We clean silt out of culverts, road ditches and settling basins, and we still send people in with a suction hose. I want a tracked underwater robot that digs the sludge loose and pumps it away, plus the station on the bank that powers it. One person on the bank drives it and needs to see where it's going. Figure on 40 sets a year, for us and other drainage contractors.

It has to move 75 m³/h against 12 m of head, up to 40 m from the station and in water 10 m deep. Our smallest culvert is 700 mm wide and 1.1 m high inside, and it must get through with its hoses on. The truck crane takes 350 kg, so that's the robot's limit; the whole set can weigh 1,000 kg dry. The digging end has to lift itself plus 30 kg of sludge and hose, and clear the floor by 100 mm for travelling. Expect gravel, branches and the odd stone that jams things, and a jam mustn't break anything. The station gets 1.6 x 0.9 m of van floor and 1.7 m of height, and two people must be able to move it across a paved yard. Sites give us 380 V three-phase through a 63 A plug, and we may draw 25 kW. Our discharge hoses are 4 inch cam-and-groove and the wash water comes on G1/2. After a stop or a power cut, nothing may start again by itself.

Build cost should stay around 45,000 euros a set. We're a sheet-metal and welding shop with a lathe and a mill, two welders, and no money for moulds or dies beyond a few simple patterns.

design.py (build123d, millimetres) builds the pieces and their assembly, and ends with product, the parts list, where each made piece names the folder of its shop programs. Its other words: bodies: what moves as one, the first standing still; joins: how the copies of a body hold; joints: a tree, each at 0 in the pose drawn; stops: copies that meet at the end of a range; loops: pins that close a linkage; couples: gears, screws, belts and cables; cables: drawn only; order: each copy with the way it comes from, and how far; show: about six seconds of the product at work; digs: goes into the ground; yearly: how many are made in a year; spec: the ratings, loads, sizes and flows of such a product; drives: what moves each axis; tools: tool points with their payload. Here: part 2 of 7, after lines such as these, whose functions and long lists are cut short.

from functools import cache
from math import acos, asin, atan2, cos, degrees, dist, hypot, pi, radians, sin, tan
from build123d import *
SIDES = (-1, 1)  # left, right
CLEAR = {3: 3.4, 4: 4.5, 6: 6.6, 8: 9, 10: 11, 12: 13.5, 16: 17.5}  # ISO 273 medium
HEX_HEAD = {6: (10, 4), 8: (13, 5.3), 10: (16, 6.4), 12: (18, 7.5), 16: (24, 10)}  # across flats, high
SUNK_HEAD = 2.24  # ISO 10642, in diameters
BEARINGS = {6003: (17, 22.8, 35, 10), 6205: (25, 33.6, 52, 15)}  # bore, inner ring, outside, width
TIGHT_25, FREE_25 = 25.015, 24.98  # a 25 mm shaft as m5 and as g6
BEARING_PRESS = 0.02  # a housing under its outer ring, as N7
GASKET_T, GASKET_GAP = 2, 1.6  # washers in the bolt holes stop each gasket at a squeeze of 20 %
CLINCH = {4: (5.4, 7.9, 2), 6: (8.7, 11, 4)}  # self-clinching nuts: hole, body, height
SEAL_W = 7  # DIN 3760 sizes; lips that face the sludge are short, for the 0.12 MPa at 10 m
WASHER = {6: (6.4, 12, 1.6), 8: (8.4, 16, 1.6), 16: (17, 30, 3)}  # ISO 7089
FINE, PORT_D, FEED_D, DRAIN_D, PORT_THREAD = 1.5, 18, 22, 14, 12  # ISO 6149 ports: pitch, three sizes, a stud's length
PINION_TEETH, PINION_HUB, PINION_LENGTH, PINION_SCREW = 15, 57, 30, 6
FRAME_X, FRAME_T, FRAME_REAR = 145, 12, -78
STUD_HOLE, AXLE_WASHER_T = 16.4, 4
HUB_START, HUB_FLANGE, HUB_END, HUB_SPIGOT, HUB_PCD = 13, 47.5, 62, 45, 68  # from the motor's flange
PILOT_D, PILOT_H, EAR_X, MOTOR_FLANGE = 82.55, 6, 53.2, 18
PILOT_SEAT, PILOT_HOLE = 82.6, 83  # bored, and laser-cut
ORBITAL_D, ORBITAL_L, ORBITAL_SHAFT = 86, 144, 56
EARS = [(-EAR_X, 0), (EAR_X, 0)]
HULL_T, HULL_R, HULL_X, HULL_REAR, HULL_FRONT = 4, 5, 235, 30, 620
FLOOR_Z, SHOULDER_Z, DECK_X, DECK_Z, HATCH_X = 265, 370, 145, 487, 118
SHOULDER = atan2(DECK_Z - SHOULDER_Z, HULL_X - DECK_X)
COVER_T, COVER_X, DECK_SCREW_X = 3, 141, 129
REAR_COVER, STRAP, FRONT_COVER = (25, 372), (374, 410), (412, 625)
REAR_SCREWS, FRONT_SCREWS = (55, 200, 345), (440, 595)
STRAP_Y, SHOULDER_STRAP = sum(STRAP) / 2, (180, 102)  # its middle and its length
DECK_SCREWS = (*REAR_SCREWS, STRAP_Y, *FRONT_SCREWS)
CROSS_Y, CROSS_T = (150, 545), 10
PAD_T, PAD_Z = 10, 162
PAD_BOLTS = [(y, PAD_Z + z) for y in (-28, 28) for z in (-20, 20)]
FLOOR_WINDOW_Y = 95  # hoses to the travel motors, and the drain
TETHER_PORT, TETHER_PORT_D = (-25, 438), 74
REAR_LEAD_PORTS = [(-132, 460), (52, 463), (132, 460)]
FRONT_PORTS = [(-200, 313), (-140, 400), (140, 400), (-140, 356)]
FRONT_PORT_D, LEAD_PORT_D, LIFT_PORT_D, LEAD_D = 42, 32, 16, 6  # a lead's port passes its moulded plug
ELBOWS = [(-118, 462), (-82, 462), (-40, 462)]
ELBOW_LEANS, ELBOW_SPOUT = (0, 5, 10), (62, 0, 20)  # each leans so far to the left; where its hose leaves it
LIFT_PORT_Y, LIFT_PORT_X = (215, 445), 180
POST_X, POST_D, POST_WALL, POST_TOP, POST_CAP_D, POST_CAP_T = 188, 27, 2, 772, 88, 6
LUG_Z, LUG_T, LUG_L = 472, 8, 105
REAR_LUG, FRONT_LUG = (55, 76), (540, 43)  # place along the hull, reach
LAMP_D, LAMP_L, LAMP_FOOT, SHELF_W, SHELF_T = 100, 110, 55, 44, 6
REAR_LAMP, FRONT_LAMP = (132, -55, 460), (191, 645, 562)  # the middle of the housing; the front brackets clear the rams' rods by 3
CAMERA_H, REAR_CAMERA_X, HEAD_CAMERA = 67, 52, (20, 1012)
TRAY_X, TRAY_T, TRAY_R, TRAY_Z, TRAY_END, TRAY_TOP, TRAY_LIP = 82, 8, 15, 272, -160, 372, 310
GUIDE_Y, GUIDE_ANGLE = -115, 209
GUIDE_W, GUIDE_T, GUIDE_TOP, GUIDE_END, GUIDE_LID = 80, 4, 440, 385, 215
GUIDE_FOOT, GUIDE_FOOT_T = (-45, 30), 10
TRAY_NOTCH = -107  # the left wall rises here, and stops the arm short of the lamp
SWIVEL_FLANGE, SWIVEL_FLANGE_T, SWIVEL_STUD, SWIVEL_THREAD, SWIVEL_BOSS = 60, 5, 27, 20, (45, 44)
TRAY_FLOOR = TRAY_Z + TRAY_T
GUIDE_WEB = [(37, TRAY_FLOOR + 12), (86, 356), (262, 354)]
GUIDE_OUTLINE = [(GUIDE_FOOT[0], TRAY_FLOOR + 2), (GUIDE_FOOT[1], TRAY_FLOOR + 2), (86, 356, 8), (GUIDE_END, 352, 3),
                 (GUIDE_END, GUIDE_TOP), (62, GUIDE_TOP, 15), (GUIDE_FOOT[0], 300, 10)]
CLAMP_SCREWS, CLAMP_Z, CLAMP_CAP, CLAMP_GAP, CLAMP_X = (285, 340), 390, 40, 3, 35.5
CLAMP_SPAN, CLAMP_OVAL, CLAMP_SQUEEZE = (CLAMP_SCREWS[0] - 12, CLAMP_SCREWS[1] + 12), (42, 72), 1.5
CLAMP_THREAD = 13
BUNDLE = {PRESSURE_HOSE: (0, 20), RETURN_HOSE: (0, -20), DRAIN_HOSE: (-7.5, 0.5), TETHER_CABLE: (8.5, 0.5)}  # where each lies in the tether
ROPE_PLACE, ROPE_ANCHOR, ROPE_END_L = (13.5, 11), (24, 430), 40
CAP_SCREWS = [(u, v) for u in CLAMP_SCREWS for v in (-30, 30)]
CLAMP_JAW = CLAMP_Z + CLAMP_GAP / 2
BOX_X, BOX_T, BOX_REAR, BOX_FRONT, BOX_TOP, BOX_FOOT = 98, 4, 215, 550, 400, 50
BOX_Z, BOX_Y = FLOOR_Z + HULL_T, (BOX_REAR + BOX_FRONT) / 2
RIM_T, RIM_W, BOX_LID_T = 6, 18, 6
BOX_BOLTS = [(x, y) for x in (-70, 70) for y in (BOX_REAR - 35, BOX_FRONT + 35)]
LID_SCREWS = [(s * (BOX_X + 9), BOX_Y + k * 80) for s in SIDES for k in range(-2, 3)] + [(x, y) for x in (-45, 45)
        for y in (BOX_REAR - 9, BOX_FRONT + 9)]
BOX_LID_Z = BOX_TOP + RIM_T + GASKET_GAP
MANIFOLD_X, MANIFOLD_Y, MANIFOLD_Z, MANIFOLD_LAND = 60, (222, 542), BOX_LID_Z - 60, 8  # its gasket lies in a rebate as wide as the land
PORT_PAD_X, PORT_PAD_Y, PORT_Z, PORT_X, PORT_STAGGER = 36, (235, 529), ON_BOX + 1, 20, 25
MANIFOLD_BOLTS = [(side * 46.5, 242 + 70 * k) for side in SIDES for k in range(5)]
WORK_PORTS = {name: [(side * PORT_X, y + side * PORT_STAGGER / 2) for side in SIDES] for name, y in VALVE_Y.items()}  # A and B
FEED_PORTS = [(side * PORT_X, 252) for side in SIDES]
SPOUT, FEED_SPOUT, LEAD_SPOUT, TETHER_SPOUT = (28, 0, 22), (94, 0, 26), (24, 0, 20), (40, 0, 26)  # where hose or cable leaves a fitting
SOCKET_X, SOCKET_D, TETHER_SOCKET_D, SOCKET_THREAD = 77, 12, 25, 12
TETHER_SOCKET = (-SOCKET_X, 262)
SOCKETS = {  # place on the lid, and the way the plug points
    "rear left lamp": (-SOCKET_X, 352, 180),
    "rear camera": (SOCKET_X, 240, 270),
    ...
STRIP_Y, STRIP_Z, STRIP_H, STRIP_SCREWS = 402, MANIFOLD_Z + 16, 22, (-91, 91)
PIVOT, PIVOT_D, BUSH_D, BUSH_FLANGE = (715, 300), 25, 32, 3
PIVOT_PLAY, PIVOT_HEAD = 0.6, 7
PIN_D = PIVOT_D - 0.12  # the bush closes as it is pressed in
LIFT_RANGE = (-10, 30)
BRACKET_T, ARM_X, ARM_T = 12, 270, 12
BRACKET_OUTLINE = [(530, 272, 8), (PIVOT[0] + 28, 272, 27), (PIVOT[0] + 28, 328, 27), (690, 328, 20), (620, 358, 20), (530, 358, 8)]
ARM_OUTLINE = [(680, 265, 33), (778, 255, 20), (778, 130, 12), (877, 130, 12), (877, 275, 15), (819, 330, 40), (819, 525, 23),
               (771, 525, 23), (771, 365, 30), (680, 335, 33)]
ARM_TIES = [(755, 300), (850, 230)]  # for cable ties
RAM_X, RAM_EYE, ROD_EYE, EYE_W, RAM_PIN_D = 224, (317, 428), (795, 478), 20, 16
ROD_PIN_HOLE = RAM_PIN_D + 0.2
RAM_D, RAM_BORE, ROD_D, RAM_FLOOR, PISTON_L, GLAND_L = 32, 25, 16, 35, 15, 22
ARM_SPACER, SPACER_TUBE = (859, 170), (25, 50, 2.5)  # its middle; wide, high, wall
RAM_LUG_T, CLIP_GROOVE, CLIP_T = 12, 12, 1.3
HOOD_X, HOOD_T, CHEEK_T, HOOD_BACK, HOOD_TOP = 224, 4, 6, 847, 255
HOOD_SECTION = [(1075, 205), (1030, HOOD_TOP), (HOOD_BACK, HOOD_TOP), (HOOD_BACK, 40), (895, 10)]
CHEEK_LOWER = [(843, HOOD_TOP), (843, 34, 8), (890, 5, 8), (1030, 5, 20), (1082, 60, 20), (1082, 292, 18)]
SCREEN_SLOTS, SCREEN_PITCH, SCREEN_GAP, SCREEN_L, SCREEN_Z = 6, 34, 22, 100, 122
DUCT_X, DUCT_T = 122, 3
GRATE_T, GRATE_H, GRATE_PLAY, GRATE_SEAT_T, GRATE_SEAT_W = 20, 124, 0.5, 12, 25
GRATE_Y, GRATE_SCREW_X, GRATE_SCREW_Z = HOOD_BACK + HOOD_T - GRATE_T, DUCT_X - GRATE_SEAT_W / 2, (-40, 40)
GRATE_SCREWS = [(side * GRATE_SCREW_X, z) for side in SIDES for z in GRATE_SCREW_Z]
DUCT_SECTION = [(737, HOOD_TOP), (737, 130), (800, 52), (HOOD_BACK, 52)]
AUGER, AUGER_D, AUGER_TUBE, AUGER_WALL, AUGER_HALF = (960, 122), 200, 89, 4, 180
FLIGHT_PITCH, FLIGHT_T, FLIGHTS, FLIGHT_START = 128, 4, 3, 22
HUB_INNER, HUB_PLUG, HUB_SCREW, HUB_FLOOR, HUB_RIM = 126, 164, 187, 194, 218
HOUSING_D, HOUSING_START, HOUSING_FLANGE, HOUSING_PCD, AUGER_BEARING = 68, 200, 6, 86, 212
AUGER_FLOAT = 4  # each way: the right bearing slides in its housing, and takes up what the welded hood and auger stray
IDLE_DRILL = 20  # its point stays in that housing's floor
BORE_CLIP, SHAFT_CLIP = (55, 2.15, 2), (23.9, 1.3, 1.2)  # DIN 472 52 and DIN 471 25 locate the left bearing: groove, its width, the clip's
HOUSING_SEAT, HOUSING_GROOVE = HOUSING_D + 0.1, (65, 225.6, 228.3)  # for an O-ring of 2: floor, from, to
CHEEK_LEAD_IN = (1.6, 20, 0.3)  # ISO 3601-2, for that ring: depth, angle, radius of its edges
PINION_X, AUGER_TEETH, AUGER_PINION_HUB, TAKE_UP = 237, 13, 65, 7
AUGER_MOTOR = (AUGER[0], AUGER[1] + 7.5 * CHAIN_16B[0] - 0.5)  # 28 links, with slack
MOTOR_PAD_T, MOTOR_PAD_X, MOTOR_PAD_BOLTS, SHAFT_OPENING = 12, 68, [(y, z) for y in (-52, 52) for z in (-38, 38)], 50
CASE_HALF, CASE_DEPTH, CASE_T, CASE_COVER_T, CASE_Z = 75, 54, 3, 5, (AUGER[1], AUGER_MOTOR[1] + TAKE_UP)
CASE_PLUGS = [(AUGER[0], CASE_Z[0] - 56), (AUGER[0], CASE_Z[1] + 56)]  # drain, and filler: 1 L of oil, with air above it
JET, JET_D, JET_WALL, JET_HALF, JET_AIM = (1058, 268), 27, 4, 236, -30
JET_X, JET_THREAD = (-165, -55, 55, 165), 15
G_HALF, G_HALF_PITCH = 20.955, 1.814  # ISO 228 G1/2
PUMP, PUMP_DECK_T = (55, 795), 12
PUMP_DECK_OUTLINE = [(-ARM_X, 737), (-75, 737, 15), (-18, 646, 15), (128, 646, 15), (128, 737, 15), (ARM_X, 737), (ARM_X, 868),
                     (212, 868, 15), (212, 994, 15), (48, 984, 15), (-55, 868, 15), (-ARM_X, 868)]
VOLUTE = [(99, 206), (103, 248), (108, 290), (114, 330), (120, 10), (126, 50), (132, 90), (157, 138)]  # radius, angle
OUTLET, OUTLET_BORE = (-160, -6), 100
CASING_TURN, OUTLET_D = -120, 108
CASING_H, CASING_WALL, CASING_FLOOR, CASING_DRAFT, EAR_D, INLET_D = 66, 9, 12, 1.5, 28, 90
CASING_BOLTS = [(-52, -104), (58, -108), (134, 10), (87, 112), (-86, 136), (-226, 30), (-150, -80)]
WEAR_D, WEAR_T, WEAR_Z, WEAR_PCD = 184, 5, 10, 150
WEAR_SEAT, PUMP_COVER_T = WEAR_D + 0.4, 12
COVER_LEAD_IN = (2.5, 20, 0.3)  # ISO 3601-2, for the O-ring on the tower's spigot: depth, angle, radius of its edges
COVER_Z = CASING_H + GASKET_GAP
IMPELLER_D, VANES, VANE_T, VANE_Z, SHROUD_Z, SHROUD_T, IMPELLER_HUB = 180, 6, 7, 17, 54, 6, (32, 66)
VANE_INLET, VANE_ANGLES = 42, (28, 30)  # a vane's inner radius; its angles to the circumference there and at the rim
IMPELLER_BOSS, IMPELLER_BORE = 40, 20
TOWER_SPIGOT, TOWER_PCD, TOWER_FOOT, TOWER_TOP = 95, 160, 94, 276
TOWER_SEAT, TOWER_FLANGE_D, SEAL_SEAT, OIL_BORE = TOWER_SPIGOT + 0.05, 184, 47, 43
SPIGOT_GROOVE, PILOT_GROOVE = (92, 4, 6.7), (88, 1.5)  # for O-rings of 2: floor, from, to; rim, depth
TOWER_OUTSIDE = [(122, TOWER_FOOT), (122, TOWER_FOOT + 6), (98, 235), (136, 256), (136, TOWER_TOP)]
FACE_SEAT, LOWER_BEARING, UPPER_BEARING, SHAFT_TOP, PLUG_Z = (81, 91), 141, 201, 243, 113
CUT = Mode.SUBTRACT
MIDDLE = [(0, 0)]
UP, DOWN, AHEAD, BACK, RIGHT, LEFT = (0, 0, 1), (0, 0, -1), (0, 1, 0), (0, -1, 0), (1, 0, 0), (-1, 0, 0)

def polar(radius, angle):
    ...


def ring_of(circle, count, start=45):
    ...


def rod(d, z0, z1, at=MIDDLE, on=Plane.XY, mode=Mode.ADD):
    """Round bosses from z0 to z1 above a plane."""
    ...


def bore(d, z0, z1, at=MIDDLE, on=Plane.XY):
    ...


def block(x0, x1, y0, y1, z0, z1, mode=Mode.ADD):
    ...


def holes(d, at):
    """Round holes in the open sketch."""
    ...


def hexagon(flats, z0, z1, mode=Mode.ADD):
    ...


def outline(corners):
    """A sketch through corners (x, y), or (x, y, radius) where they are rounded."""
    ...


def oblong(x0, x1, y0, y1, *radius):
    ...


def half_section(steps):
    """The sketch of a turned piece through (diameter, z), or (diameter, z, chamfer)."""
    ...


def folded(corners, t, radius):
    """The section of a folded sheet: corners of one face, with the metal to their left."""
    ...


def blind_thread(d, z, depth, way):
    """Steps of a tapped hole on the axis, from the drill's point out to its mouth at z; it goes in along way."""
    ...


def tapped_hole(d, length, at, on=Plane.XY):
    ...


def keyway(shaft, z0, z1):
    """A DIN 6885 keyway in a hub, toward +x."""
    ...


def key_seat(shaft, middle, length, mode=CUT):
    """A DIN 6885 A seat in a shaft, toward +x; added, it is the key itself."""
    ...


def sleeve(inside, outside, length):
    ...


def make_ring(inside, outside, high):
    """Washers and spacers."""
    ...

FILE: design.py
def make_orbital_shaft():
    with BuildPart() as shaft:
        revolve(half_section([(0, -39), (28.5, -39), (28.5, -30), (36, -30), (36, -20), (28.5, -20), (28.5, HUB_START),
                              (FREE_25, HUB_START), (FREE_25, ORBITAL_SHAFT, 1), *blind_thread(8, ORBITAL_SHAFT, 18, -1)[::-1]]))
        key_seat(25, 37, 32, Mode.ADD)
    return shaft.part


# Hull


def on_shoulder(x, lift=0):
    """The point of the right shoulder at x, lifted off it."""
    return x + lift * sin(SHOULDER), SHOULDER_Z + (HULL_X - x) * tan(SHOULDER) + lift * cos(SHOULDER)


def shoulder_plane(x, y, side=1):
    px, pz = on_shoulder(x)
    return Plane((side * px, y, pz), x_dir=AHEAD, z_dir=(side * sin(SHOULDER), 0, cos(SHOULDER)))


def make_hull_floor():
    with BuildPart() as floor:
        with BuildSketch():
            with Locations((0, (HULL_REAR + HULL_FRONT) / 2)):
                Rectangle(2 * (HULL_X - HULL_T), HULL_FRONT - HULL_REAR - 2 * HULL_T)
            with Locations((0, FLOOR_WINDOW_Y)):
                RectangleRounded(250, 70, 20, mode=CUT)
            holes(CLEAR[8], BOX_BOLTS)
        extrude(amount=HULL_T)
    return floor.part


@cache
def make_right_side():
    with BuildPart() as side:
        section = folded([(HULL_X, FLOOR_Z), (HULL_X, SHOULDER_Z), (DECK_X, DECK_Z), (HATCH_X, DECK_Z)], HULL_T, HULL_R)
        extrude(Plane.XZ.offset(HULL_T - HULL_FRONT) * section, HULL_FRONT - HULL_REAR - 2 * HULL_T)
        bore(CLINCH[6][0], DECK_Z - HULL_T, DECK_Z, [(DECK_SCREW_X, y) for y in DECK_SCREWS])
        for y in LIFT_PORT_Y:
            bore(LIFT_PORT_D, -HULL_T, 0, on=shoulder_plane(LIFT_PORT_X, y))
    return side.part


def make_left_side():
    with BuildPart() as side:
        add(mirror(make_right_side(), Plane.YZ, mode=Mode.PRIVATE))
    return side.part


def hull_section():
    right = [(HULL_X, FLOOR_Z), (HULL_X, SHOULDER_Z, HULL_R + HULL_T), (DECK_X, DECK_Z, HULL_R + HULL_T)]
    return outline(right + [(-x, *rest) for x, *rest in right[::-1]])


def make_rear_wall():
    with BuildPart() as wall:
        with BuildSketch():
            add(hull_section())
            holes(TETHER_PORT_D, [TETHER_PORT])
            holes(LEAD_PORT_D, REAR_LEAD_PORTS)
        extrude(amount=HULL_T)
    return wall.part


def make_front_wall():
    with BuildPart() as wall:
        with BuildSketch():
            add(hull_section())
            holes(FRONT_PORT_D, FRONT_PORTS[:1])
            holes(LEAD_PORT_D, FRONT_PORTS[1:])
            holes(PORT_D + 0.5, ELBOWS)
        extrude(amount=HULL_T)
    return wall.part


def make_cross_member():
    right = [(FRAME_X - PAD_T, PAD_Z - 36), (FRAME_X - PAD_T, PAD_Z + 36), (122, 212, 8), (122, FLOOR_Z)]
    with BuildPart() as member:
        with BuildSketch():
            add(outline(right + [(-x, *rest) for x, *rest in right[::-1]]))
            with Locations((0, 192)):
                SlotOverall(170, 66, mode=CUT)
        extrude(amount=CROSS_T / 2, both=True)
    return member.part


def make_frame_pad():
    with BuildPart() as pad:
        with BuildSketch():
            add(oblong(-45, 45, PAD_Z - 41, PAD_Z + 41, 6))
            holes(CLEAR[10], PAD_BOLTS)
        extrude(amount=PAD_T)
    return pad.part


def deck_cover(span, screws):
    with BuildPart() as cover:
        with BuildSketch():
            add(oblong(-COVER_X, COVER_X, *span, 3))
            holes(CLEAR[6], [(side * DECK_SCREW_X, y) for side in SIDES for y in screws])
        extrude(amount=COVER_T)
    return cover.part


def make_rear_cover():
    return deck_cover(REAR_COVER, REAR_SCREWS)


def make_front_cover():
    return deck_cover(FRONT_COVER, FRONT_SCREWS)


def make_deck_strap():
    return deck_cover(STRAP, [STRAP_Y])


def make_shoulder_strap():
    with BuildPart() as strap:
        with BuildSketch():
            RectangleRounded(STRAP[1] - STRAP[0], SHOULDER_STRAP[1], 2)
        extrude(amount=COVER_T)
    return strap.part


POST_FOOT = on_shoulder(POST_X)[1] + COVER_T / cos(SHOULDER)


def make_post():
    with BuildPart() as post:
        rod(POST_D, -POST_D, POST_TOP - POST_FOOT)
        bore(POST_D - 2 * POST_WALL, -POST_D, POST_TOP - POST_FOOT)
        split(bisect_by=Plane((0, 0, 0), z_dir=(sin(SHOULDER), 0, cos(SHOULDER))))
    return post.part


def make_post_cap():
    return make_ring(CLEAR[6], POST_CAP_D, POST_CAP_T)


def lifting_lug(reach):
    with BuildPart() as lug:
        with BuildSketch():
            add(outline([(0, -LUG_L / 2), (reach, -LUG_L / 2, 20), (reach, LUG_L / 2, 20), (0, LUG_L / 2)]))
            with Locations((reach / 2 + 1, 0)):
                SlotOverall(44, 20, rotation=90, mode=CUT)
        extrude(amount=LUG_T / 2, both=True)
    return lug.part


def make_rear_lug():
    return lifting_lug(REAR_LUG[1])


def make_front_lug():
    return lifting_lug(FRONT_LUG[1])


def shelf_bracket(reach, drop):
    """Its back on y = 0, its shelf under z = 0."""
    with BuildPart() as bracket:
        extrude(Plane.YZ * folded([(reach + 18, 0), (0, 0), (0, -drop)], SHELF_T, 9), SHELF_W / 2, both=True)
        bore(CLEAR[8], -SHELF_T, 0, [(0, reach)])
    return bracket.part


def make_rear_bracket():
    return shelf_bracket(HULL_REAR - REAR_LAMP[1], 55)


def make_front_bracket():
    return shelf_bracket(FRONT_LAMP[1] - HULL_FRONT, 150)


def make_lamp():
    """It shines along +z and stands on its foot toward -y."""
    face = LAMP_L / 2
    with BuildPart() as lamp:
        ribs = [(d, z) for k in range(3) for d, z in ((86, k * 10), (94, k * 10), (94, k * 10 + 5), (86, k * 10 + 5))]
        revolve(half_section([(0, -face), (52, -face, 4), (86, -20), *ribs, (86, 32), (LAMP_D, 32, 2), (LAMP_D, face, 3), (72, face),
                              (68, face - 8), (68, face - 14), (0, face - 14)]))
        block(-13, 13, -LAMP_FOOT, -30, -13, 13)
        bore(8, LAMP_FOOT - 14, LAMP_FOOT, on=Plane.XZ)
        rod(14, -face - 6, -face)
    return lamp.part


def make_lamp_lens():
    face = LAMP_L / 2
    with BuildPart() as lens:
        rod(68, face - 14, face - 8)
        with Locations(*[(x, y, face - 3) for x, y in ring_of(42, 6) + MIDDLE]):
            Sphere(9, mode=CUT)
    return lens.part


def make_camera():
    """It looks along +z, under a crosswise tilt drive, and stands on its foot toward -y."""
    with BuildPart() as camera:
        revolve(half_section([(0, -25), (48, -25, 4), (48, 62, 3), (32, 62), (28, 56), (0, 56)]))
        block(-13, 13, -CAMERA_H, -15, -13, 13)
        block(-10, 10, 15, 40, 40, 58)
        rod(30, -44, 44, [(40, 52)], Plane.YZ)
        bore(8, CAMERA_H - 14, CAMERA_H, on=Plane.XZ)
        rod(12, -31, -25)
    return camera.part


def swing_to(side, y):
    """How far the tether arm swings until its cheek meets the edge, at y, of the tray's left or right wall."""
    x, y = side * (TRAY_X - TRAY_T), y - GUIDE_Y
    return degrees(atan2(y, x) - side * asin(GUIDE_W / 2 / hypot(x, y))) % 360 - GUIDE_ANGLE


GUIDE, GUIDE_SWING = Pos(0, GUIDE_Y) * Rot(0, 0, GUIDE_ANGLE), (swing_to(-1, TRAY_NOTCH), swing_to(1, TRAY_END))


def make_tether_tray():
    with BuildPart() as tray:
        section = folded([(-TRAY_X, TRAY_TOP), (-TRAY_X, TRAY_Z), (TRAY_X, TRAY_Z), (TRAY_X, TRAY_TOP)], TRAY_T, TRAY_R)
        extrude(Plane.XZ.offset(-HULL_REAR) * section, HULL_REAR - TRAY_END)
        low = outline([(TRAY_END, TRAY_LIP), (TRAY_NOTCH, TRAY_LIP, 10), (TRAY_NOTCH, TRAY_TOP), (TRAY_END, TRAY_TOP)])
        extrude(Plane.YZ.offset(-TRAY_X) * low, TRAY_T, mode=CUT)
        bore(STUD_HOLE, TRAY_Z, TRAY_FLOOR, [(0, GUIDE_Y)])
    return tray.part


def make_guide_cheek():
    with BuildPart() as cheek:
        with BuildSketch():
            add(outline(GUIDE_OUTLINE))
            holes(CLEAR[6], [(GUIDE_END - 15, 376), (GUIDE_END - 135, 412), (75, GUIDE_TOP - 16)])
            with Locations((GUIDE_END - 32, GUIDE_TOP)):
                SlotOverall(76, 7, rotation=90, mode=CUT)
        extrude(amount=GUIDE_T)
    return cheek.part


def make_guide_foot():
    with BuildPart() as foot:
        block(*GUIDE_FOOT, GUIDE_T - GUIDE_W / 2, GUIDE_W / 2 - GUIDE_T, 0, GUIDE_FOOT_T)
        bore(SWIVEL_BOSS[0] + 0.3, 0, GUIDE_FOOT_T)
    return foot.part


GUIDE_Z = TRAY_FLOOR + SWIVEL_FLANGE_T + BUSH_FLANGE
SWIVEL_L = SWIVEL_FLANGE_T + SWIVEL_BOSS[1] + 2 * BUSH_FLANGE + 0.4


def make_swivel_pin():
    """The tether arm swings on it; its flange stands on z = 0."""
    with BuildPart() as pin:
        revolve(half_section([(0, -SWIVEL_STUD), (16, -SWIVEL_STUD, 1.5), (16, 0), (SWIVEL_FLANGE, 0, 0.5),
                              (SWIVEL_FLANGE, SWIVEL_FLANGE_T, 0.5), (PIN_D, SWIVEL_FLANGE_T), (PIN_D, SWIVEL_L, 1),
                              *blind_thread(8, SWIVEL_L, 22, -1)[::-1]]))
    return pin.part


def make_swivel_boss():
    return sleeve(BUSH_D, *SWIVEL_BOSS)


def make_guide_web():
    with BuildPart() as web:
        extrude(Plane.XZ * folded(GUIDE_WEB, GUIDE_T, HULL_R), GUIDE_W / 2 - GUIDE_T, both=True)
    return web.part


def make_guide_lid():
    with BuildPart() as lid:
        with BuildSketch():
            add(oblong(GUIDE_LID, GUIDE_END, -GUIDE_W / 2, GUIDE_W / 2, 2))
            holes(CLEAR[8], [(u, 0) for u in CLAMP_SCREWS])
            holes(CLEAR[6], [(GUIDE_END - 28, 24)])
        extrude(amount=GUIDE_T)
    return lid.part


def clamp_oval(mode):
    with BuildSketch(Plane.YZ.offset(CLAMP_SPAN[0])) as oval:
        with Locations((0, CLAMP_Z)):
            SlotOverall(*CLAMP_OVAL[::-1], rotation=90)
    extrude(oval.sketch, CLAMP_SPAN[1] - CLAMP_SPAN[0], mode=mode)


def clamp_half(z0, z1):
    """A gap stays between the halves, so that the screws press on the insert alone."""
    block(*CLAMP_SPAN, -CLAMP_X, CLAMP_X, z0, z1)
    clamp_oval(CUT)


def make_clamp_insert():
    """It opens like a book, and has a pocket for each hose and the cable, all undersize."""
    with BuildPart() as insert:
        clamp_oval(Mode.ADD)
        for d, (v, z) in BUNDLE.items():
            bore(d - CLAMP_SQUEEZE, *CLAMP_SPAN, [(v, CLAMP_Z + z)], Plane.YZ)
        block(*CLAMP_SPAN, -0.5, 0.5, CLAMP_Z, GUIDE_TOP, CUT)
        block(*CLAMP_SPAN, -7, 7, CLAMP_Z - 12, CLAMP_Z + 12, CUT)
    return insert.part


def make_rope_end():
    """Swaged onto the strain rope; its thread points to -z."""
    with BuildPart() as end:
        hexagon(10, 0, 8)
        revolve(half_section([(0, -12), (8, -12), (8, 8), (9, 8), (9, ROPE_END_L, 1.5), (0, ROPE_END_L)]))
    return end.part


def make_tether_clamp():
    with BuildPart() as clamp:
        clamp_half(CLAMP_JAW, GUIDE_TOP)
        bore(8, GUIDE_TOP - CLAMP_THREAD, GUIDE_TOP, [(u, 0) for u in CLAMP_SCREWS])
        bore(6, CLAMP_JAW, CLAMP_JAW + 16, CAP_SCREWS)
        bore(8, CLAMP_SPAN[1] - 14, CLAMP_SPAN[1], [ROPE_ANCHOR], Plane.YZ)
    return clamp.part


def make_clamp_cap():
    with BuildPart() as cap:
        clamp_half(CLAMP_Z - CLAMP_CAP, CLAMP_JAW - CLAMP_GAP)
        bore(CLEAR[6], CLAMP_Z - CLAMP_CAP, CLAMP_Z, CAP_SCREWS)
    return cap.part


def make_bulkhead_elbow():
    """It goes through the wall along -z; its hose end points along +x."""
    with BuildPart() as elbow:
        hexagon(24, 0, 8)
        rod(PORT_D, -24, 8)
        block(-11, 11, -10, 10, 8, 31)
        rod(18, 0, 28, [ELBOW_SPOUT[1:]], Plane.YZ)
        rod(26, 28, ELBOW_SPOUT[0], [ELBOW_SPOUT[1:]], Plane.YZ)
    return elbow.part


def make_bulkhead_nut():
    with BuildPart() as nut:
        hexagon(24, 0, 6)
        bore(PORT_D, 0, 6)
    return nut.part


# Valve box


def make_valve_tray():
    with BuildPart() as tray:
        section = folded([(-BOX_X, BOX_TOP), (-BOX_X, BOX_Z), (BOX_X, BOX_Z), (BOX_X, BOX_TOP)], BOX_T, HULL_R)
        extrude(Plane.XZ.offset(-BOX_Y) * section, BOX_FRONT - BOX_Y + BOX_FOOT, both=True)
        for end, way in ((BOX_REAR, -1), (BOX_FRONT, 1)):
            corner = outline([(end + way * 6, BOX_TOP), (end + way * BOX_FOOT, BOX_Z + 30), (end + way * BOX_FOOT, BOX_TOP)])
            extrude(Plane.YZ * corner, BOX_X, both=True, mode=CUT)
        bore(CLEAR[8], BOX_Z, BOX_Z + BOX_T, BOX_BOLTS)
    return tray.part


def make_valve_end():
    x, z = BOX_X - BOX_T, BOX_Z + BOX_T
    with BuildPart() as end:
        extrude(outline([(-x, z, HULL_R), (x, z, HULL_R), (x, BOX_TOP), (-x, BOX_TOP)]), BOX_T)
    return end.part


def valve_box_top(t, screw_hole, is_open):
    with BuildPart() as top:
        with BuildSketch():
            add(oblong(-BOX_X - RIM_W, BOX_X + RIM_W, BOX_REAR - RIM_W, BOX_FRONT + RIM_W, 8))
            if is_open:
                add(oblong(BOX_T - BOX_X, BOX_X - BOX_T, BOX_REAR + BOX_T, BOX_FRONT - BOX_T, 3), mode=CUT)
            holes(screw_hole, LID_SCREWS)
        extrude(amount=t)
    return top.part


def make_valve_rim():
    return valve_box_top(RIM_T, 6, True)


def make_valve_gasket():
    return valve_box_top(GASKET_T, 12.5, True)


def make_valve_lid():
    """It carries the valve bank and every socket, so that each hose and plug is reached from the deck's hatch."""
    with BuildPart() as lid:
        add(valve_box_top(BOX_LID_T, CLEAR[6], False))
        extrude(port_pad(0.5), BOX_LID_T, mode=CUT)
        bore(CLEAR[6], 0, BOX_LID_T, MANIFOLD_BOLTS)
        bore(SOCKET_D, 0, BOX_LID_T, [socket[:2] for socket in SOCKETS.values()])
        bore(TETHER_SOCKET_D, 0, BOX_LID_T, [TETHER_SOCKET])
    return lid.part


def port_pad(grow=0):
    return oblong(-PORT_PAD_X - grow, PORT_PAD_X + grow, PORT_PAD_Y[0] - grow, PORT_PAD_Y[1] + grow, 6 + grow)


def manifold_plan(inset=0):
    return oblong(inset - MANIFOLD_X, MANIFOLD_X - inset, MANIFOLD_Y[0] + inset, MANIFOLD_Y[1] - inset, 3)


def make_manifold_gasket():
    with BuildPart() as gasket:
        extrude(manifold_plan() - manifold_plan(MANIFOLD_LAND - 0.5), GASKET_T)
    return gasket.part


def make_manifold():
    """Four ISO 4401-03 stations and a cartridge's cavity below; its ISO 6149 ports stand on a pad that reaches through the lid."""
    with BuildPart() as manifold:
        for plan, top in ((manifold_plan(), BOX_LID_Z - GASKET_GAP), (manifold_plan(MANIFOLD_LAND), BOX_LID_Z), (port_pad(), PORT_Z)):
            extrude(Plane.XY.offset(MANIFOLD_Z) * plan, top - MANIFOLD_Z)
        bore(PORT_D, PORT_Z - PORT_THREAD - 2, PORT_Z, [port for ports in WORK_PORTS.values() for port in ports])
        bore(FEED_D, PORT_Z - PORT_THREAD - 2, PORT_Z, FEED_PORTS)
        bore(6, BOX_LID_Z - 16, BOX_LID_Z, MANIFOLD_BOLTS)
        for side in SIDES:
            bore(4, side * (MANIFOLD_X - 8), side * MANIFOLD_X, [(STRIP_Y + y, STRIP_Z) for y in STRIP_SCREWS], Plane.YZ)
    return manifold.part


def make_solenoid_valve():
    with BuildPart() as valve:
        block(-33, 33, -22, 22, 0, 46)
        for side in SIDES:
            rod(42, side * 33, side * 78, [(0, 23)], Plane.YZ)
            rod(24, side * 78, side * 88, [(0, 23)], Plane.YZ)
            block(side * 40, side * 68, -14, 14, 40, 68)
    return valve.part


def make_flow_valve():
    with BuildPart() as valve:
        hexagon(32, 0, 12)
        rod(38, 12, 58)
        block(0, 42, -12, 12, 26, 50)
    return valve.part


def make_port_fitting(tee=False):
    """An adjustable ISO 6149-2 stud: its nut squeezes an O-ring into the port's mouth at z = 0."""
    reach, _, high = SPOUT
    with BuildPart() as fitting:
        rod(PORT_D, -PORT_THREAD, 0)
        hexagon(24, 0, 10)
        block(-10, 10, -10, 10, 10, high + 11)
        rod(PORT_D, -reach * tee, reach, [(0, high)], Plane.YZ)
    return fitting.part


def make_feed_coupling():
    """An ISO 6149-2 elbow with a flat-face coupling, by which the tether comes off."""
    reach, _, high = FEED_SPOUT
    with BuildPart() as coupling:
        rod(FEED_D, -PORT_THREAD, 0)
        hexagon(27, 0, 10)
        block(-13, 13, -13, 13, 10, high + 14)
        for d, x0, x1 in ((24, 0, 24), (32, 24, reach), (36, 50, 80)):
            rod(d, x0, x1, [(0, high)], Plane.YZ)
    return coupling.part


def make_connector(d, body, spout):
    """A bulkhead socket that seals by an O-ring under its flange, with its right-angle plug screwed on."""
    reach, _, high = spout
    with BuildPart() as connector:
        hexagon(d + 6, 0, 5)
        revolve(half_section([(0, -SOCKET_THREAD), (d, -SOCKET_THREAD), (d, 5), (body, 5), (body, high + body / 2 - 1, 2),
                              (0, high + body / 2 - 1)]))
        rod(0.6 * body, 0, reach, [(0, high)], Plane.YZ)
    return connector.part


def make_terminal_strip():
    with BuildPart() as strip:
        block(-85, 85, -12, 12, 0, STRIP_H)
        block(-97, 97, -12, 12, 0, 2)
        bore(CLEAR[4], 0, 2, [(x, 0) for x in STRIP_SCREWS])
        bore(5, STRIP_H - 6, STRIP_H, [(-71.5 + 13 * k, y) for k in range(12) for y in (-6, 6)])
    return strip.part


# Head lift


def rod_eye_at(angle):
    y, z = ROD_EYE[0] - PIVOT[0], ROD_EYE[1] - PIVOT[1]
    dy, dz = polar(hypot(y, z), degrees(atan2(z, y)) + angle)
    return PIVOT[0] + dy, PIVOT[1] + dz


RAM_LENGTH = dist(RAM_EYE, ROD_EYE)
RAM_RANGE = [dist(RAM_EYE, rod_eye_at(angle)) - RAM_LENGTH for angle in LIFT_RANGE[::-1]]

RAM_BARREL = RAM_FLOOR + RAM_RANGE[1] - RAM_RANGE[0] + PISTON_L + GLAND_L
RAM_WAY = (0, (ROD_EYE[0] - RAM_EYE[0]) / RAM_LENGTH, (ROD_EYE[1] - RAM_EYE[1]) / RAM_LENGTH)
RAM_PORTS = (RAM_FLOOR - 4, RAM_BARREL - 11)
BOSS_L = ARM_X - BUSH_FLANGE - PIVOT_PLAY - HULL_X - BRACKET_T
PIN_X = ARM_X + ARM_T + PIVOT_PLAY


def make_pivot_bracket():
    with BuildPart() as bracket:
        with BuildSketch():
            add(outline(BRACKET_OUTLINE))
            holes(12, [PIVOT])
        extrude(amount=BRACKET_T)
    return bracket.part


def make_pivot_boss():
    return sleeve(PIVOT_D, 45, BOSS_L)


def make_pivot_pin():
    """Hollow; its head lies above z = 0."""
    length = PIN_X - HULL_X - BRACKET_T
    with BuildPart() as pin:
        revolve(half_section([(CLEAR[12], -length), (PIN_D, -length, 1), (PIN_D, 0), (40, 0), (40, PIVOT_HEAD, 1),
                              (CLEAR[12], PIVOT_HEAD)]))
    return pin.part


def make_pivot_bush():
    d = BUSH_D + 0.07
    with BuildPart() as bush:
        revolve(half_section([(PIVOT_D, -BUSH_FLANGE, 0.5), (42, -BUSH_FLANGE, 0.5), (42, 0), (d, 0), (d, ARM_T, 0.5),
                              (PIVOT_D, ARM_T, 0.5)]))
    return bush.part


def make_bolt_cap():
    with BuildPart() as cap:
        revolve(half_section([(0, 0), (26, 0), (26, 8), (18, 14), (0, 15)]))
        hexagon(HEX_HEAD[12][0] - 0.08, 0, HEX_HEAD[12][1], CUT)
    return cap.part


def make_lift_arm():
    with BuildPart() as arm:
        with BuildSketch():
            add(outline(ARM_OUTLINE))
            holes(BUSH_D, [PIVOT])
            holes(ROD_PIN_HOLE, [ROD_EYE])
            holes(CLEAR[6], ARM_TIES)
        extrude(amount=ARM_T)
    return arm.part


def make_arm_boss():
    return sleeve(ROD_PIN_HOLE, 24, ARM_X - HULL_X)


def make_arm_spacer():
    wide, high, wall = SPACER_TUBE
    with BuildPart() as spacer:
        with BuildSketch():
            RectangleRounded(wide, high, wall + 1)
            RectangleRounded(wide - 2 * wall, high - 2 * wall, 1, mode=CUT)
        extrude(amount=ARM_X - HOOD_X - CHEEK_T)
    return spacer.part


def make_ram_lug():
    y, z = RAM_EYE
    with BuildPart() as lug:
        with BuildSketch():
            add(outline([(y - 26, 335, 6), (y + 26, 335, 6), (y + 20, z + 20, 19), (y - 20, z + 20, 19)]))
            holes(RAM_PIN_D, [RAM_EYE])
        extrude(amount=RAM_LUG_T)
    return lug.part


def clip_pin(d, grip, head, groove, clip):
    """A headed pin from z = 0 down, grooved for a DIN 6799 clip after its grip."""
    end = grip + clip + 0.05
    with BuildPart() as pin:
        revolve(half_section([(0, -end - 2), (d, -end - 2, 0.5), (d, -end), (groove, -end), (groove, -grip), (d, -grip), (d, 0), (head, 0),
                              (head, d / 4, 0.5), (0, d / 4)]))
    return pin.part


CLIP_X = RAM_X - EYE_W / 2 - 0.3


def make_ram_pin():
    return clip_pin(RAM_PIN_D - 0.06, HULL_X + RAM_LUG_T - CLIP_X, 24, CLIP_GROOVE, CLIP_T)


def make_rod_pin():
    return clip_pin(RAM_PIN_D - 0.06, ARM_X + ARM_T - CLIP_X, 24, CLIP_GROOVE, CLIP_T)


def make_ram_barrel():
    """Along +z from its eye, which lies along x; ports toward +y."""
    with BuildPart() as barrel:
        rod(30, -EYE_W / 2, EYE_W / 2, on=Plane.YZ)
        block(-7, 7, -10, 10, 0, 24)
        rod(RAM_D, 22, RAM_BARREL)
        hexagon(36, RAM_BARREL - GLAND_L, RAM_BARREL)
        rod(13, -24, 0, [(0, z) for z in RAM_PORTS], Plane.XZ)
        bore(RAM_BORE, RAM_FLOOR, RAM_BARREL - GLAND_L)
        bore(ROD_D + 0.06, RAM_FLOOR, RAM_BARREL)
        bore(RAM_PIN_D, -EYE_W / 2, EYE_W / 2, on=Plane.YZ)
    return barrel.part


def make_ram_rod():
    piston = RAM_FLOOR - RAM_RANGE[0]
    with BuildPart() as ram:
        rod(RAM_BORE - 0.06, piston, piston + PISTON_L)
        rod(ROD_D, piston, RAM_LENGTH)
        rod(28, -EYE_W / 2, EYE_W / 2, [(0, RAM_LENGTH)], Plane.YZ)
        bore(RAM_PIN_D, -EYE_W / 2, EYE_W / 2, [(0, RAM_LENGTH)], Plane.YZ)
    return ram.part


# Hood and auger


def make_hood():
    with BuildPart() as hood:
        extrude(Plane.YZ * folded(HOOD_SECTION, HOOD_T, HULL_R), HOOD_X, both=True)
        with BuildSketch(Plane.XZ.offset(-HOOD_BACK)):
            with Locations((0, SCREEN_Z)):
                RectangleRounded(2 * DUCT_X, GRATE_H + 2 * GRATE_PLAY, 3)
        extrude(amount=-HOOD_T, mode=CUT)
        bore(CLEAR[8], HOOD_TOP - HOOD_T, HOOD_TOP, [HEAD_CAMERA])
    return hood.part


def make_grate():
    """It keeps stones from the pump, and lies flush in the hood's window."""
    with BuildPart() as grate:
        with BuildSketch():
            RectangleRounded(2 * (DUCT_X - GRATE_PLAY), GRATE_H, 4)
            with GridLocations(SCREEN_PITCH, 1, SCREEN_SLOTS, 1):
                RectangleRounded(SCREEN_GAP, SCREEN_L, 6, mode=CUT)
        extrude(amount=GRATE_T)
        with Locations(*[(x, y, GRATE_T) for x, y in GRATE_SCREWS]):
            CounterSinkHole(CLEAR[8] / 2, SUNK_HEAD * 4, counter_sink_angle=90)
    return grate.part


def make_grate_seat():
    """It stands on the duct's floor, against its side."""
    half = SCREEN_Z - DUCT_SECTION[-1][1] - DUCT_T
    with BuildPart() as seat:
        with BuildSketch():
            Rectangle(GRATE_SEAT_W, 2 * half)
            holes(8, [(0, z) for z in GRATE_SCREW_Z])
        extrude(amount=GRATE_SEAT_T)
    return seat.part


def cheek(top, driven):
    with BuildPart() as plate:
        with BuildSketch():
            add(outline(CHEEK_LOWER + top))
            holes(HOUSING_SEAT if driven else HOUSING_D + 0.3, [AUGER])
            holes(6, [(AUGER[0] + y, AUGER[1] + z) for y, z in ring_of(HOUSING_PCD, 4)])
            holes(JET_D + 0.4, [JET])
            if driven:
                holes(SHAFT_OPENING, [(AUGER_MOTOR[0], AUGER_MOTOR[1] + TAKE_UP / 2)])
                holes(8, [(AUGER_MOTOR[0] + y, AUGER_MOTOR[1] + z) for y, z in MOTOR_PAD_BOLTS])
        extrude(amount=CHEEK_T)
    return plate.part


def make_left_cheek():
    """Its outer face lies on z = 0; a lead-in there squeezes the housing's O-ring gently into the seat."""
    rear, front, top = AUGER[0] - CASE_HALF - 5, AUGER[0] + CASE_HALF + 5, CASE_Z[1] + CASE_HALF + 5
    deep, angle, edge = CHEEK_LEAD_IN
    with BuildPart() as plate:
        add(cheek([(front, 292, 6), (front, top, 60), (rear, top, 60), (rear, HOOD_TOP, 6)], True))
        cone_mouth(HOUSING_SEAT, deep, angle, Plane((*AUGER, 0), x_dir=RIGHT, z_dir=DOWN))
        fillet(plate.faces().filter_by(GeomType.CONE).edges().filter_by(GeomType.CIRCLE), edge)
    return plate.part


def make_right_cheek():
    return cheek([(1030, 292, 15), (995, HOOD_TOP, 15)], False)


def make_pump_deck():
    with BuildPart() as deck:
        with BuildSketch():
            add(outline(PUMP_DECK_OUTLINE))
            holes(INLET_D + 6, [PUMP])
            holes(10, [(Pos(PUMP) * Rot(0, 0, CASING_TURN) * Pos(bolt)).position for bolt in CASING_BOLTS])
        extrude(amount=PUMP_DECK_T)
    return deck.part


def make_suction_duct():
    with BuildPart() as duct:
        extrude(Plane.YZ * folded(DUCT_SECTION, DUCT_T, 4), DUCT_X, both=True)
    return duct.part


def make_duct_side():
    with BuildPart() as side:
        extrude(outline([DUCT_SECTION[0], *[(*c, 4 + DUCT_T) for c in DUCT_SECTION[1:3]], DUCT_SECTION[3], (HOOD_BACK, HOOD_TOP)]), DUCT_T)
    return side.part


def motor_pad_plan():
    half = AUGER_MOTOR[1] - HOOD_TOP
    return oblong(-MOTOR_PAD_X, MOTOR_PAD_X, -half, half, 8)


def make_motor_pad():
    """The motor's face on z = 0. It stands on the hood, and is packed up in its slots, toward -y, as the chain wears."""
    with BuildPart() as pad:
        with BuildSketch():
            add(motor_pad_plan())
            holes(PILOT_SEAT, MIDDLE)
            holes(12, EARS)
            with Locations(*[(x, y + TAKE_UP / 2) for x, y in MOTOR_PAD_BOLTS]):
                SlotCenterToCenter(TAKE_UP, CLEAR[8], rotation=90, mode=CUT)
        extrude(amount=MOTOR_PAD_T)
        bore(PILOT_GROOVE[0], 0, PILOT_GROOVE[1])
    return pad.part


def make_pad_gasket():
    with BuildPart() as gasket:
        with BuildSketch():
            add(motor_pad_plan())
            holes(SHAFT_OPENING, [(0, -TAKE_UP / 2)])
            holes(WASHER[8][1] + 0.5, MOTOR_PAD_BOLTS)
        extrude(amount=GASKET_T)
    return gasket.part


def case_side(half):
    """The chain case's front corners about its middle, from the bottom up."""
    corner, end = half * tan(pi / 8), (CASE_Z[1] - CASE_Z[0]) / 2
    return [(corner, -end - half), (half, -end - corner), (half, end + corner), (corner, end + half)]


def case_plan(half, radius):
    return outline([(side * x, side * y, radius) for side in SIDES for x, y in case_side(half)])


CASE_SCREWS = [(side * x, y) for side in SIDES for x, y in [*case_side(CASE_HALF + 9), *[(CASE_HALF + 9, k * 44) for k in SIDES]]]


def make_chain_case():
    """Half of the wall round the chain, which runs in oil."""
    corners = case_side(CASE_HALF)
    with BuildPart() as case:
        extrude(folded([(0, corners[0][1]), *corners, (0, corners[-1][1])], CASE_T, HULL_R), CASE_DEPTH)
    return case.part


def case_top(t, screw_hole, is_open):
    with BuildPart() as top:
        with BuildSketch():
            add(case_plan(CASE_HALF + RIM_W, 10))
            if is_open:
                add(case_plan(CASE_HALF - CASE_T, HULL_R), mode=CUT)
            else:
                holes(12, [(0, z - sum(CASE_Z) / 2) for _, z in CASE_PLUGS])
            holes(screw_hole, CASE_SCREWS)
        extrude(amount=t)
    return top.part


def make_case_rim():
    return case_top(RIM_T, 6, True)


def make_case_gasket():
    return case_top(GASKET_T, 12.5, True)


def make_case_cover():
    return case_top(CASE_COVER_T, CLEAR[6], False)


def make_auger_tube():
    with BuildPart() as tube:
        rod(AUGER_TUBE, -AUGER_HALF, AUGER_HALF)
        bore(AUGER_TUBE - 2 * AUGER_WALL, -AUGER_HALF, AUGER_HALF)
    return tube.part


def make_auger_hub():
    """Its collar overlaps the bearing housing, so that nothing winds onto the seal."""
    plug, collar = AUGER_TUBE - 2 * AUGER_WALL - 0.4, HOUSING_D + 4
    with BuildPart() as hub:
        revolve(half_section([(25, HUB_INNER, 0.5), (50, HUB_INNER, 1), (50, HUB_PLUG), (plug, HUB_PLUG, 1), (plug, AUGER_HALF),
                              (AUGER_TUBE, AUGER_HALF), (AUGER_TUBE, HUB_RIM, 1), (collar, HUB_RIM, 1), (collar, HUB_FLOOR),
                              (25, HUB_FLOOR, 0.5)]))
        keyway(25, HUB_INNER, HUB_FLOOR)
        bore(8, -AUGER_TUBE / 2, 0, [(0, HUB_SCREW)], Plane.YZ)
    return hub.part


def flight_face(inner, outer, left, start, turn):
    """Part of a screw surface about z, through the x axis."""
    edges = [Edge.make_helix(FLIGHT_PITCH, FLIGHT_PITCH * turn, r, lefthand=left) for r in (inner, outer)]
    return Pos(0, 0, FLIGHT_PITCH * start) * Rot(0, 0, 360 * start * (-1 if left else 1)) * Face.make_surface_from_curves(*edges)


FLIGHT_RISE, FLIGHT_TURN = 4.2, 0.497  # the sheet's thickness along the axis; half a turn less the weld's gap


def flight(left):
    """Half a turn, pressed from a flat sector."""
    with BuildPart() as blade:
        extrude(flight_face(AUGER_TUBE / 2 + 0.1, AUGER_D / 2, left, 0, FLIGHT_TURN), FLIGHT_RISE, dir=UP)
    return blade.part


def make_left_flight():
    return flight(True)


def make_right_flight():
    return flight(False)


AUGER_FACE = HOOD_X + CHEEK_T + HOUSING_FLANGE


def make_auger_housing():
    """It holds its bearing between a shoulder and a circlip."""
    seat, shoulder, face = BEARINGS[6205][2] - BEARING_PRESS, AUGER_BEARING + BEARINGS[6205][3] + 0.1, HOOD_X + CHEEK_T
    (floor, z0, z1), (groove, wide, _) = HOUSING_GROOVE, BORE_CLIP
    with BuildPart() as housing:
        revolve(half_section([(seat, HOUSING_START, 0.5), (HOUSING_D, HOUSING_START, 1), (HOUSING_D, z0), (floor, z0), (floor, z1),
                              (HOUSING_D, z1), (HOUSING_D, face), (104, face), (104, AUGER_FACE, 1), (42, AUGER_FACE, 0.5), (42, shoulder),
                              (seat, shoulder), (seat, AUGER_BEARING), (groove, AUGER_BEARING), (groove, AUGER_BEARING - wide),
                              (seat, AUGER_BEARING - wide)]))
        bore(CLEAR[6], face, AUGER_FACE, ring_of(HOUSING_PCD, 4))
    return housing.part


def make_idle_housing():
    """Blind toward the water and packed with grease; its bearing floats in an H7 bore."""
    seat, floor, face = BEARINGS[6205][2] + 0.02, AUGER_BEARING + BEARINGS[6205][3] + AUGER_FLOAT + 2, HOOD_X + CHEEK_T
    end = floor + 10
    with BuildPart() as housing:
        revolve(half_section([(seat, HOUSING_START, 0.5), (HOUSING_D, HOUSING_START, 1), (HOUSING_D, face), (104, face),
                              (104, AUGER_FACE, 1), (60, AUGER_FACE), (60, end, 2), (0, end), (0, floor + 1 + 0.3 * IDLE_DRILL),
                              (IDLE_DRILL, floor + 1), (IDLE_DRILL, floor), (seat, floor)]))
        bore(CLEAR[6], face, AUGER_FACE, ring_of(HOUSING_PCD, 4))
    return housing.part


STUB_KEYS = [(25, HUB_INNER + 35.5, 63), (25, PINION_X + 15.5, 32)]  # shaft, middle, length
STUB_COLLAR = 30


def auger_stub(beyond, keys):
    """Tight in its bearing; it slides into the auger's hub up to its collar, keyed and locked by a set screw."""
    with BuildPart() as stub:
        revolve(half_section([(0, HUB_INNER + 1), (FREE_25, HUB_INNER + 1, 1), (FREE_25, HUB_FLOOR), (STUB_COLLAR, HUB_FLOOR, 0.5),
                              (STUB_COLLAR, AUGER_BEARING, 0.5), (TIGHT_25, AUGER_BEARING), *beyond, (0, beyond[-1][1])]))
        for seat in keys:
            key_seat(*seat)
    return stub.part


def make_drive_stub():
    (groove, wide, _), z = SHAFT_CLIP, AUGER_BEARING + BEARINGS[6205][3]
    return auger_stub([(TIGHT_25, z), (groove, z), (groove, z + wide), (FREE_25, z + wide), (FREE_25, PINION_X + PINION_LENGTH + 4, 1)],
                      STUB_KEYS)


def make_idle_stub():
    return auger_stub([(TIGHT_25, AUGER_BEARING + BEARINGS[6205][3] + 1, 1)], STUB_KEYS[:1])


def make_jet_pipe():
    """Nozzles toward +x; G1/2 in both ends."""
    with BuildPart() as pipe:
        rod(JET_D, -JET_HALF, JET_HALF)
        bore(JET_D - 2 * JET_WALL, -JET_HALF, JET_HALF)
        for side in SIDES:
            bore(G_HALF, side * (JET_HALF - JET_THREAD), side * JET_HALF)
        bore(8, 0, JET_D, [(0, x) for x in JET_X], Plane.YZ)
    return pipe.part


def make_nozzle():
    with BuildPart() as nozzle:
        hexagon(12, 0, 6)
        revolve(half_section([(4, -5), (8, -5), (8, 6), (10, 6), (6, 14), (1.5, 14)]))
    return nozzle.part


def make_pipe_end(is_open):
    """G1/2 plug, or an elbow whose hose coupling points along +x."""
    with BuildPart() as end:
        hexagon(27, 0, 8)
        rod(G_HALF, -12, 0)
        if is_open:
            block(-11, 11, -11, 11, 8, 30)
            for d, x0, x1 in ((20, 11, 17), (16, 17, 21), (20, 21, 29)):
                rod(d, x0, x1, [(0, 19)], Plane.YZ)
            bore(12, -12, 19)
            bore(12, 0, 29, [(0, 19)], Plane.YZ)
    return end.part


# Slurry pump


def volute(grow=0):
    """The water way in plan, grown all round: a spiral from the cutwater to the pocket under the outlet."""
    (tongue, start), *rest = VOLUTE
    spiral = [polar(r + grow, a) for r, a in [(tongue, start + degrees(grow / tongue)), *rest]]
    pocket = [(OUTLET[0] + x, OUTLET[1] + y) for x, y in (polar(OUTLET_BORE / 2 + 2 + grow, a) for a in (135, 210, 280))]
    with BuildSketch() as sketch:
        with BuildLine():
            for k in (0, 2, 4):
                ThreePointArc(*spiral[k : k + 3])
            ThreePointArc(spiral[6], spiral[7], pocket[0])
            ThreePointArc(*pocket)
            Line(pocket[2], spiral[0])
        make_face()
    return sketch.sketch


def bolt_ears(d):
    """Ears that reach from the casing's wall out round each bolt."""
    ears = []
    for x, y in CASING_BOLTS:
        cx, cy = OUTLET if dist((x, y), OUTLET) < 90 else (0, 0)
        with BuildSketch() as ear:
            with Locations(Pos(x, y) * Rot(0, 0, degrees(atan2(cy - y, cx - x))) * Pos(10, 0)):
                SlotCenterToCenter(20, d)
        ears.append(ear.sketch)
    return ears


def drafted(plan, z0, z1):
    """A plan that is true at the casing's rim, and narrows toward its floor."""
    with BuildPart() as body:
        loft([Pos(0, 0, z) * plan((z - CASING_H) * tan(radians(CASING_DRAFT))) for z in (z0, z1)], ruled=True)
    return body.part


def casing_body(z0=0, z1=CASING_H):
    with BuildPart() as body:
        add(drafted(lambda grow: volute(CASING_WALL + grow), z0, z1))
        for k in range(len(CASING_BOLTS)):
            add(drafted(lambda grow: bolt_ears(EAR_D + 2 * grow)[k], z0, z1))
    return body.part


def water_way(top=CASING_H):
    """Its walls blend into the floor."""
    blend = [(CASING_FLOOR + 3 - z, 3 - out) for z, out in (polar(3, a) for a in (0, 30, 60, 90))]
    with BuildPart() as way:
        loft([Pos(0, 0, z) * volute((z - CASING_H) * tan(radians(CASING_DRAFT)) - inset) for z, inset in (*blend, (top, 0))], ruled=True)
    return way.part


def make_pump_casing():
    with BuildPart() as casing:
        add(casing_body())
        add(water_way(), mode=CUT)
        bore(WEAR_SEAT, WEAR_Z, CASING_FLOOR)
        bore(INLET_D, 0, CASING_FLOOR)
        bore(CLEAR[10], 0, CASING_H, CASING_BOLTS)
        bore(6, 0, WEAR_Z, ring_of(WEAR_PCD, 3))
    return casing.part


def make_wear_plate():
    with BuildPart() as plate:
        rod(WEAR_D, 0, WEAR_T)
        bore(INLET_D, 0, WEAR_T)
        with Locations(*[(x, y, WEAR_T) for x, y in ring_of(WEAR_PCD, 3)]):
            CounterSinkHole(CLEAR[6] / 2, SUNK_HEAD * 3, counter_sink_angle=90)
    return plate.part


def casing_rim(hole=CLEAR[10]):
    with BuildSketch() as rim:
        add([volute(CASING_WALL), *bolt_ears(EAR_D)])
        holes(hole, CASING_BOLTS)
    return rim.sketch


def make_pump_gasket():
    with BuildPart() as gasket:
        with BuildSketch():
            add(casing_rim(18.4))
            add(volute(), mode=CUT)
        extrude(amount=GASKET_T)
    return gasket.part


def make_pump_cover():
    """A lead-in with rounded edges, wider than the tower's O-ring, squeezes that ring gently into the seat."""
    deep, angle, edge = COVER_LEAD_IN
    seat, mouth = TOWER_SEAT / 2, TOWER_SEAT / 2 + deep * tan(radians(angle))
    with BuildPart() as cover:
        with BuildSketch():
            add(casing_rim())
            holes(OUTLET_BORE, [OUTLET])
            holes(10, ring_of(TOWER_PCD, 4, 45 - CASING_TURN))
        extrude(amount=PUMP_COVER_T)
        revolve(Plane.XZ * outline([(0, 0), (seat, 0), (seat, PUMP_COVER_T - deep), (mouth, PUMP_COVER_T), (0, PUMP_COVER_T)]), mode=CUT)
        fillet(cover.faces().filter_by(GeomType.CONE).edges().filter_by(GeomType.CIRCLE), edge)
    return cover.part


def make_pump_outlet():
    """The male end of a 4 inch cam-and-groove coupling, EN 14420-7."""
    with BuildPart() as outlet:
        revolve(half_section([(OUTLET_BORE, 0), (OUTLET_D, 0), (OUTLET_D, 45), (119.6, 45), (119.6, 66), (109, 66), (109, 82), (119.6, 82),
                              (119.6, 100, 2), (OUTLET_BORE, 100, 1)]))
    return outlet.part


def vane_line(*radii):
    """Points on the one arc that has the vane's two angles."""
    rim, (inlet, outlet) = IMPELLER_D / 2, (cos(radians(a)) for a in VANE_ANGLES)
    bend = (rim**2 - VANE_INLET**2) / (2 * (rim * outlet - VANE_INLET * inlet))
    centre = (VANE_INLET**2 + bend**2 - 2 * VANE_INLET * bend * inlet) ** 0.5
    return [polar(r, degrees(acos((r**2 + centre**2 - bend**2) / (2 * r * centre)))) for r in radii]


def impeller_blank(stock=0):
    """Semi-open, with vanes that trail as it turns anticlockwise and run out to the rim."""
    rim = IMPELLER_D / 2
    with BuildSketch() as vane:
        with BuildLine(mode=Mode.PRIVATE) as middle:
            ThreePointArc(*vane_line(VANE_INLET, (VANE_INLET + rim) / 2, rim))
        SlotArc(middle.wire(), VANE_T)
    with BuildPart() as impeller:
        rod(2 * IMPELLER_D, SHROUD_Z, SHROUD_Z + SHROUD_T)
        rod(IMPELLER_BOSS, IMPELLER_HUB[0] - stock, IMPELLER_HUB[1] + stock)
        for k in range(VANES):
            extrude(Pos(0, 0, VANE_Z) * Rot(0, 0, 360 * k / VANES) * vane.sketch, SHROUD_Z - VANE_Z)
        fillet(impeller.edges().filter_by_position(Axis.Z, SHROUD_Z, SHROUD_Z).filter_by(lambda edge: edge.radius < rim), 1)
        rod(IMPELLER_D, 0, 2 * SHROUD_Z, mode=Mode.INTERSECT)
    return impeller.part


def make_impeller():
    with BuildPart() as impeller:
        add(impeller_blank())
        low, high = IMPELLER_HUB
        revolve(half_section([(0, low), (IMPELLER_BORE, low), (IMPELLER_BORE, high - 0.5), (IMPELLER_BORE + 1, high), (0, high)]), mode=CUT)
        keyway(IMPELLER_BORE, low, high)
    return impeller.part


TOWER_FLANGE = COVER_Z + PUMP_COVER_T
TOWER_RECESS, TOWER_THREAD = PILOT_H + 0.5, 14
OIL_SEAL = LOWER_BEARING - SEAL_W - 1
PLUG_R, PLUG_FLOOR = 56, 43  # the oil chamber's filler plug and the end of its thread


def make_bearing_tower():
    """Oil chamber and bearing housing; SAE A two-bolt seat on top."""
    seat, recess = BEARINGS[6205][2], TOWER_TOP - TOWER_RECESS
    (floor, z0, z1), (rim, depth) = SPIGOT_GROOVE, PILOT_GROOVE
    outside = [(TOWER_SPIGOT, COVER_Z, 1), (TOWER_SPIGOT, COVER_Z + z0), (floor, COVER_Z + z0), (floor, COVER_Z + z1),
               (TOWER_SPIGOT, COVER_Z + z1), (TOWER_SPIGOT, TOWER_FLANGE), (TOWER_FLANGE_D, TOWER_FLANGE), (TOWER_FLANGE_D, TOWER_FOOT),
               *TOWER_OUTSIDE]
    inside = [(rim, TOWER_TOP), (rim, TOWER_TOP - depth), (PILOT_SEAT, TOWER_TOP - depth), (PILOT_SEAT, recess), (seat, recess, 1),
              (seat, LOWER_BEARING), (SEAL_SEAT, LOWER_BEARING), (SEAL_SEAT, OIL_SEAL), (OIL_BORE, OIL_SEAL), (OIL_BORE, FACE_SEAT[1]),
              (SEAL_SEAT, FACE_SEAT[1]), (SEAL_SEAT, COVER_Z, 1)]
    with BuildPart() as tower:
        revolve(half_section(outside + inside))
        bore(CLEAR[10], TOWER_FLANGE, TOWER_FOOT, ring_of(TOWER_PCD, 4))
        tapped_hole(10, TOWER_THREAD, EARS, Plane.XY.offset(TOWER_TOP))
        bore(8.5, 0, 70, [(0, PLUG_Z)], Plane.YZ)
        bore(10, PLUG_FLOOR, 70, [(0, PLUG_Z)], Plane.YZ)
    return tower.part


SHAFT_COLLAR, NUT_THREAD = 31, 23
SHAFT_KEYS = [(IMPELLER_BORE, sum(IMPELLER_HUB) / 2 + 1, 25), (19, SHAFT_TOP - 13, 20)]  # shaft, middle, length


def make_pump_shaft():
    low, high, top = LOWER_BEARING + BEARINGS[6205][3], UPPER_BEARING, UPPER_BEARING + BEARINGS[6205][3] + 1
    nut = IMPELLER_HUB[0]
    with BuildPart() as shaft:
        revolve(half_section([(0, nut - NUT_THREAD), (16, nut - NUT_THREAD, 1.5), (16, nut), (13, nut), (13, nut + 3),
                              (IMPELLER_BORE - 0.02, nut + 3), (IMPELLER_BORE - 0.02, IMPELLER_HUB[1]), (FREE_25, IMPELLER_HUB[1], 1),
                              (FREE_25, LOWER_BEARING - 1), (TIGHT_25, LOWER_BEARING), (TIGHT_25, low), (SHAFT_COLLAR, low, 0.5),
                              (SHAFT_COLLAR, high, 0.5), (TIGHT_25, high), (TIGHT_25, top, 1),
                              (18.98, top), (18.98, SHAFT_TOP, 1), (0, SHAFT_TOP)]))
        for seat in SHAFT_KEYS:
            key_seat(*seat)
    return shaft.part


SLEEVE_Z = UPPER_BEARING + BEARINGS[6205][3] + 0.2


def make_bearing_sleeve():
    return sleeve(44, BEARINGS[6205][2] - 0.1, TOWER_TOP - PILOT_H - SLEEVE_Z)


def make_pump_spacer():
    return sleeve(44, BEARINGS[6205][2] - 0.1, UPPER_BEARING - LOWER_BEARING - BEARINGS[6205][3])


def make_face_seal_seat():
    return make_ring(27, SEAL_SEAT, FACE_SEAT[1] - FACE_SEAT[0])


def make_face_seal_head():
    """Its rubber bellows grips the shaft; its spring stands on the impeller's hub and presses its ring onto the seat."""
    foot, face, bellows = IMPELLER_HUB[1], FACE_SEAT[0] - 0.05, 24.3
    with BuildPart() as seal:
        revolve(half_section([(26, foot), (39, foot), (39, foot + 2), (29.5, foot + 2), (29.5, face - 4), (39, face - 4), (39, face),
                              (27, face), (27, face - 5), (bellows, face - 5), (bellows, foot + 3), (26, foot + 3)]))
    return seal.part


def make_coupling(shaft, outside, length):
    with BuildPart() as coupling:
        add(sleeve(shaft, outside, length))
        keyway(shaft, 0, length)
    return coupling.part
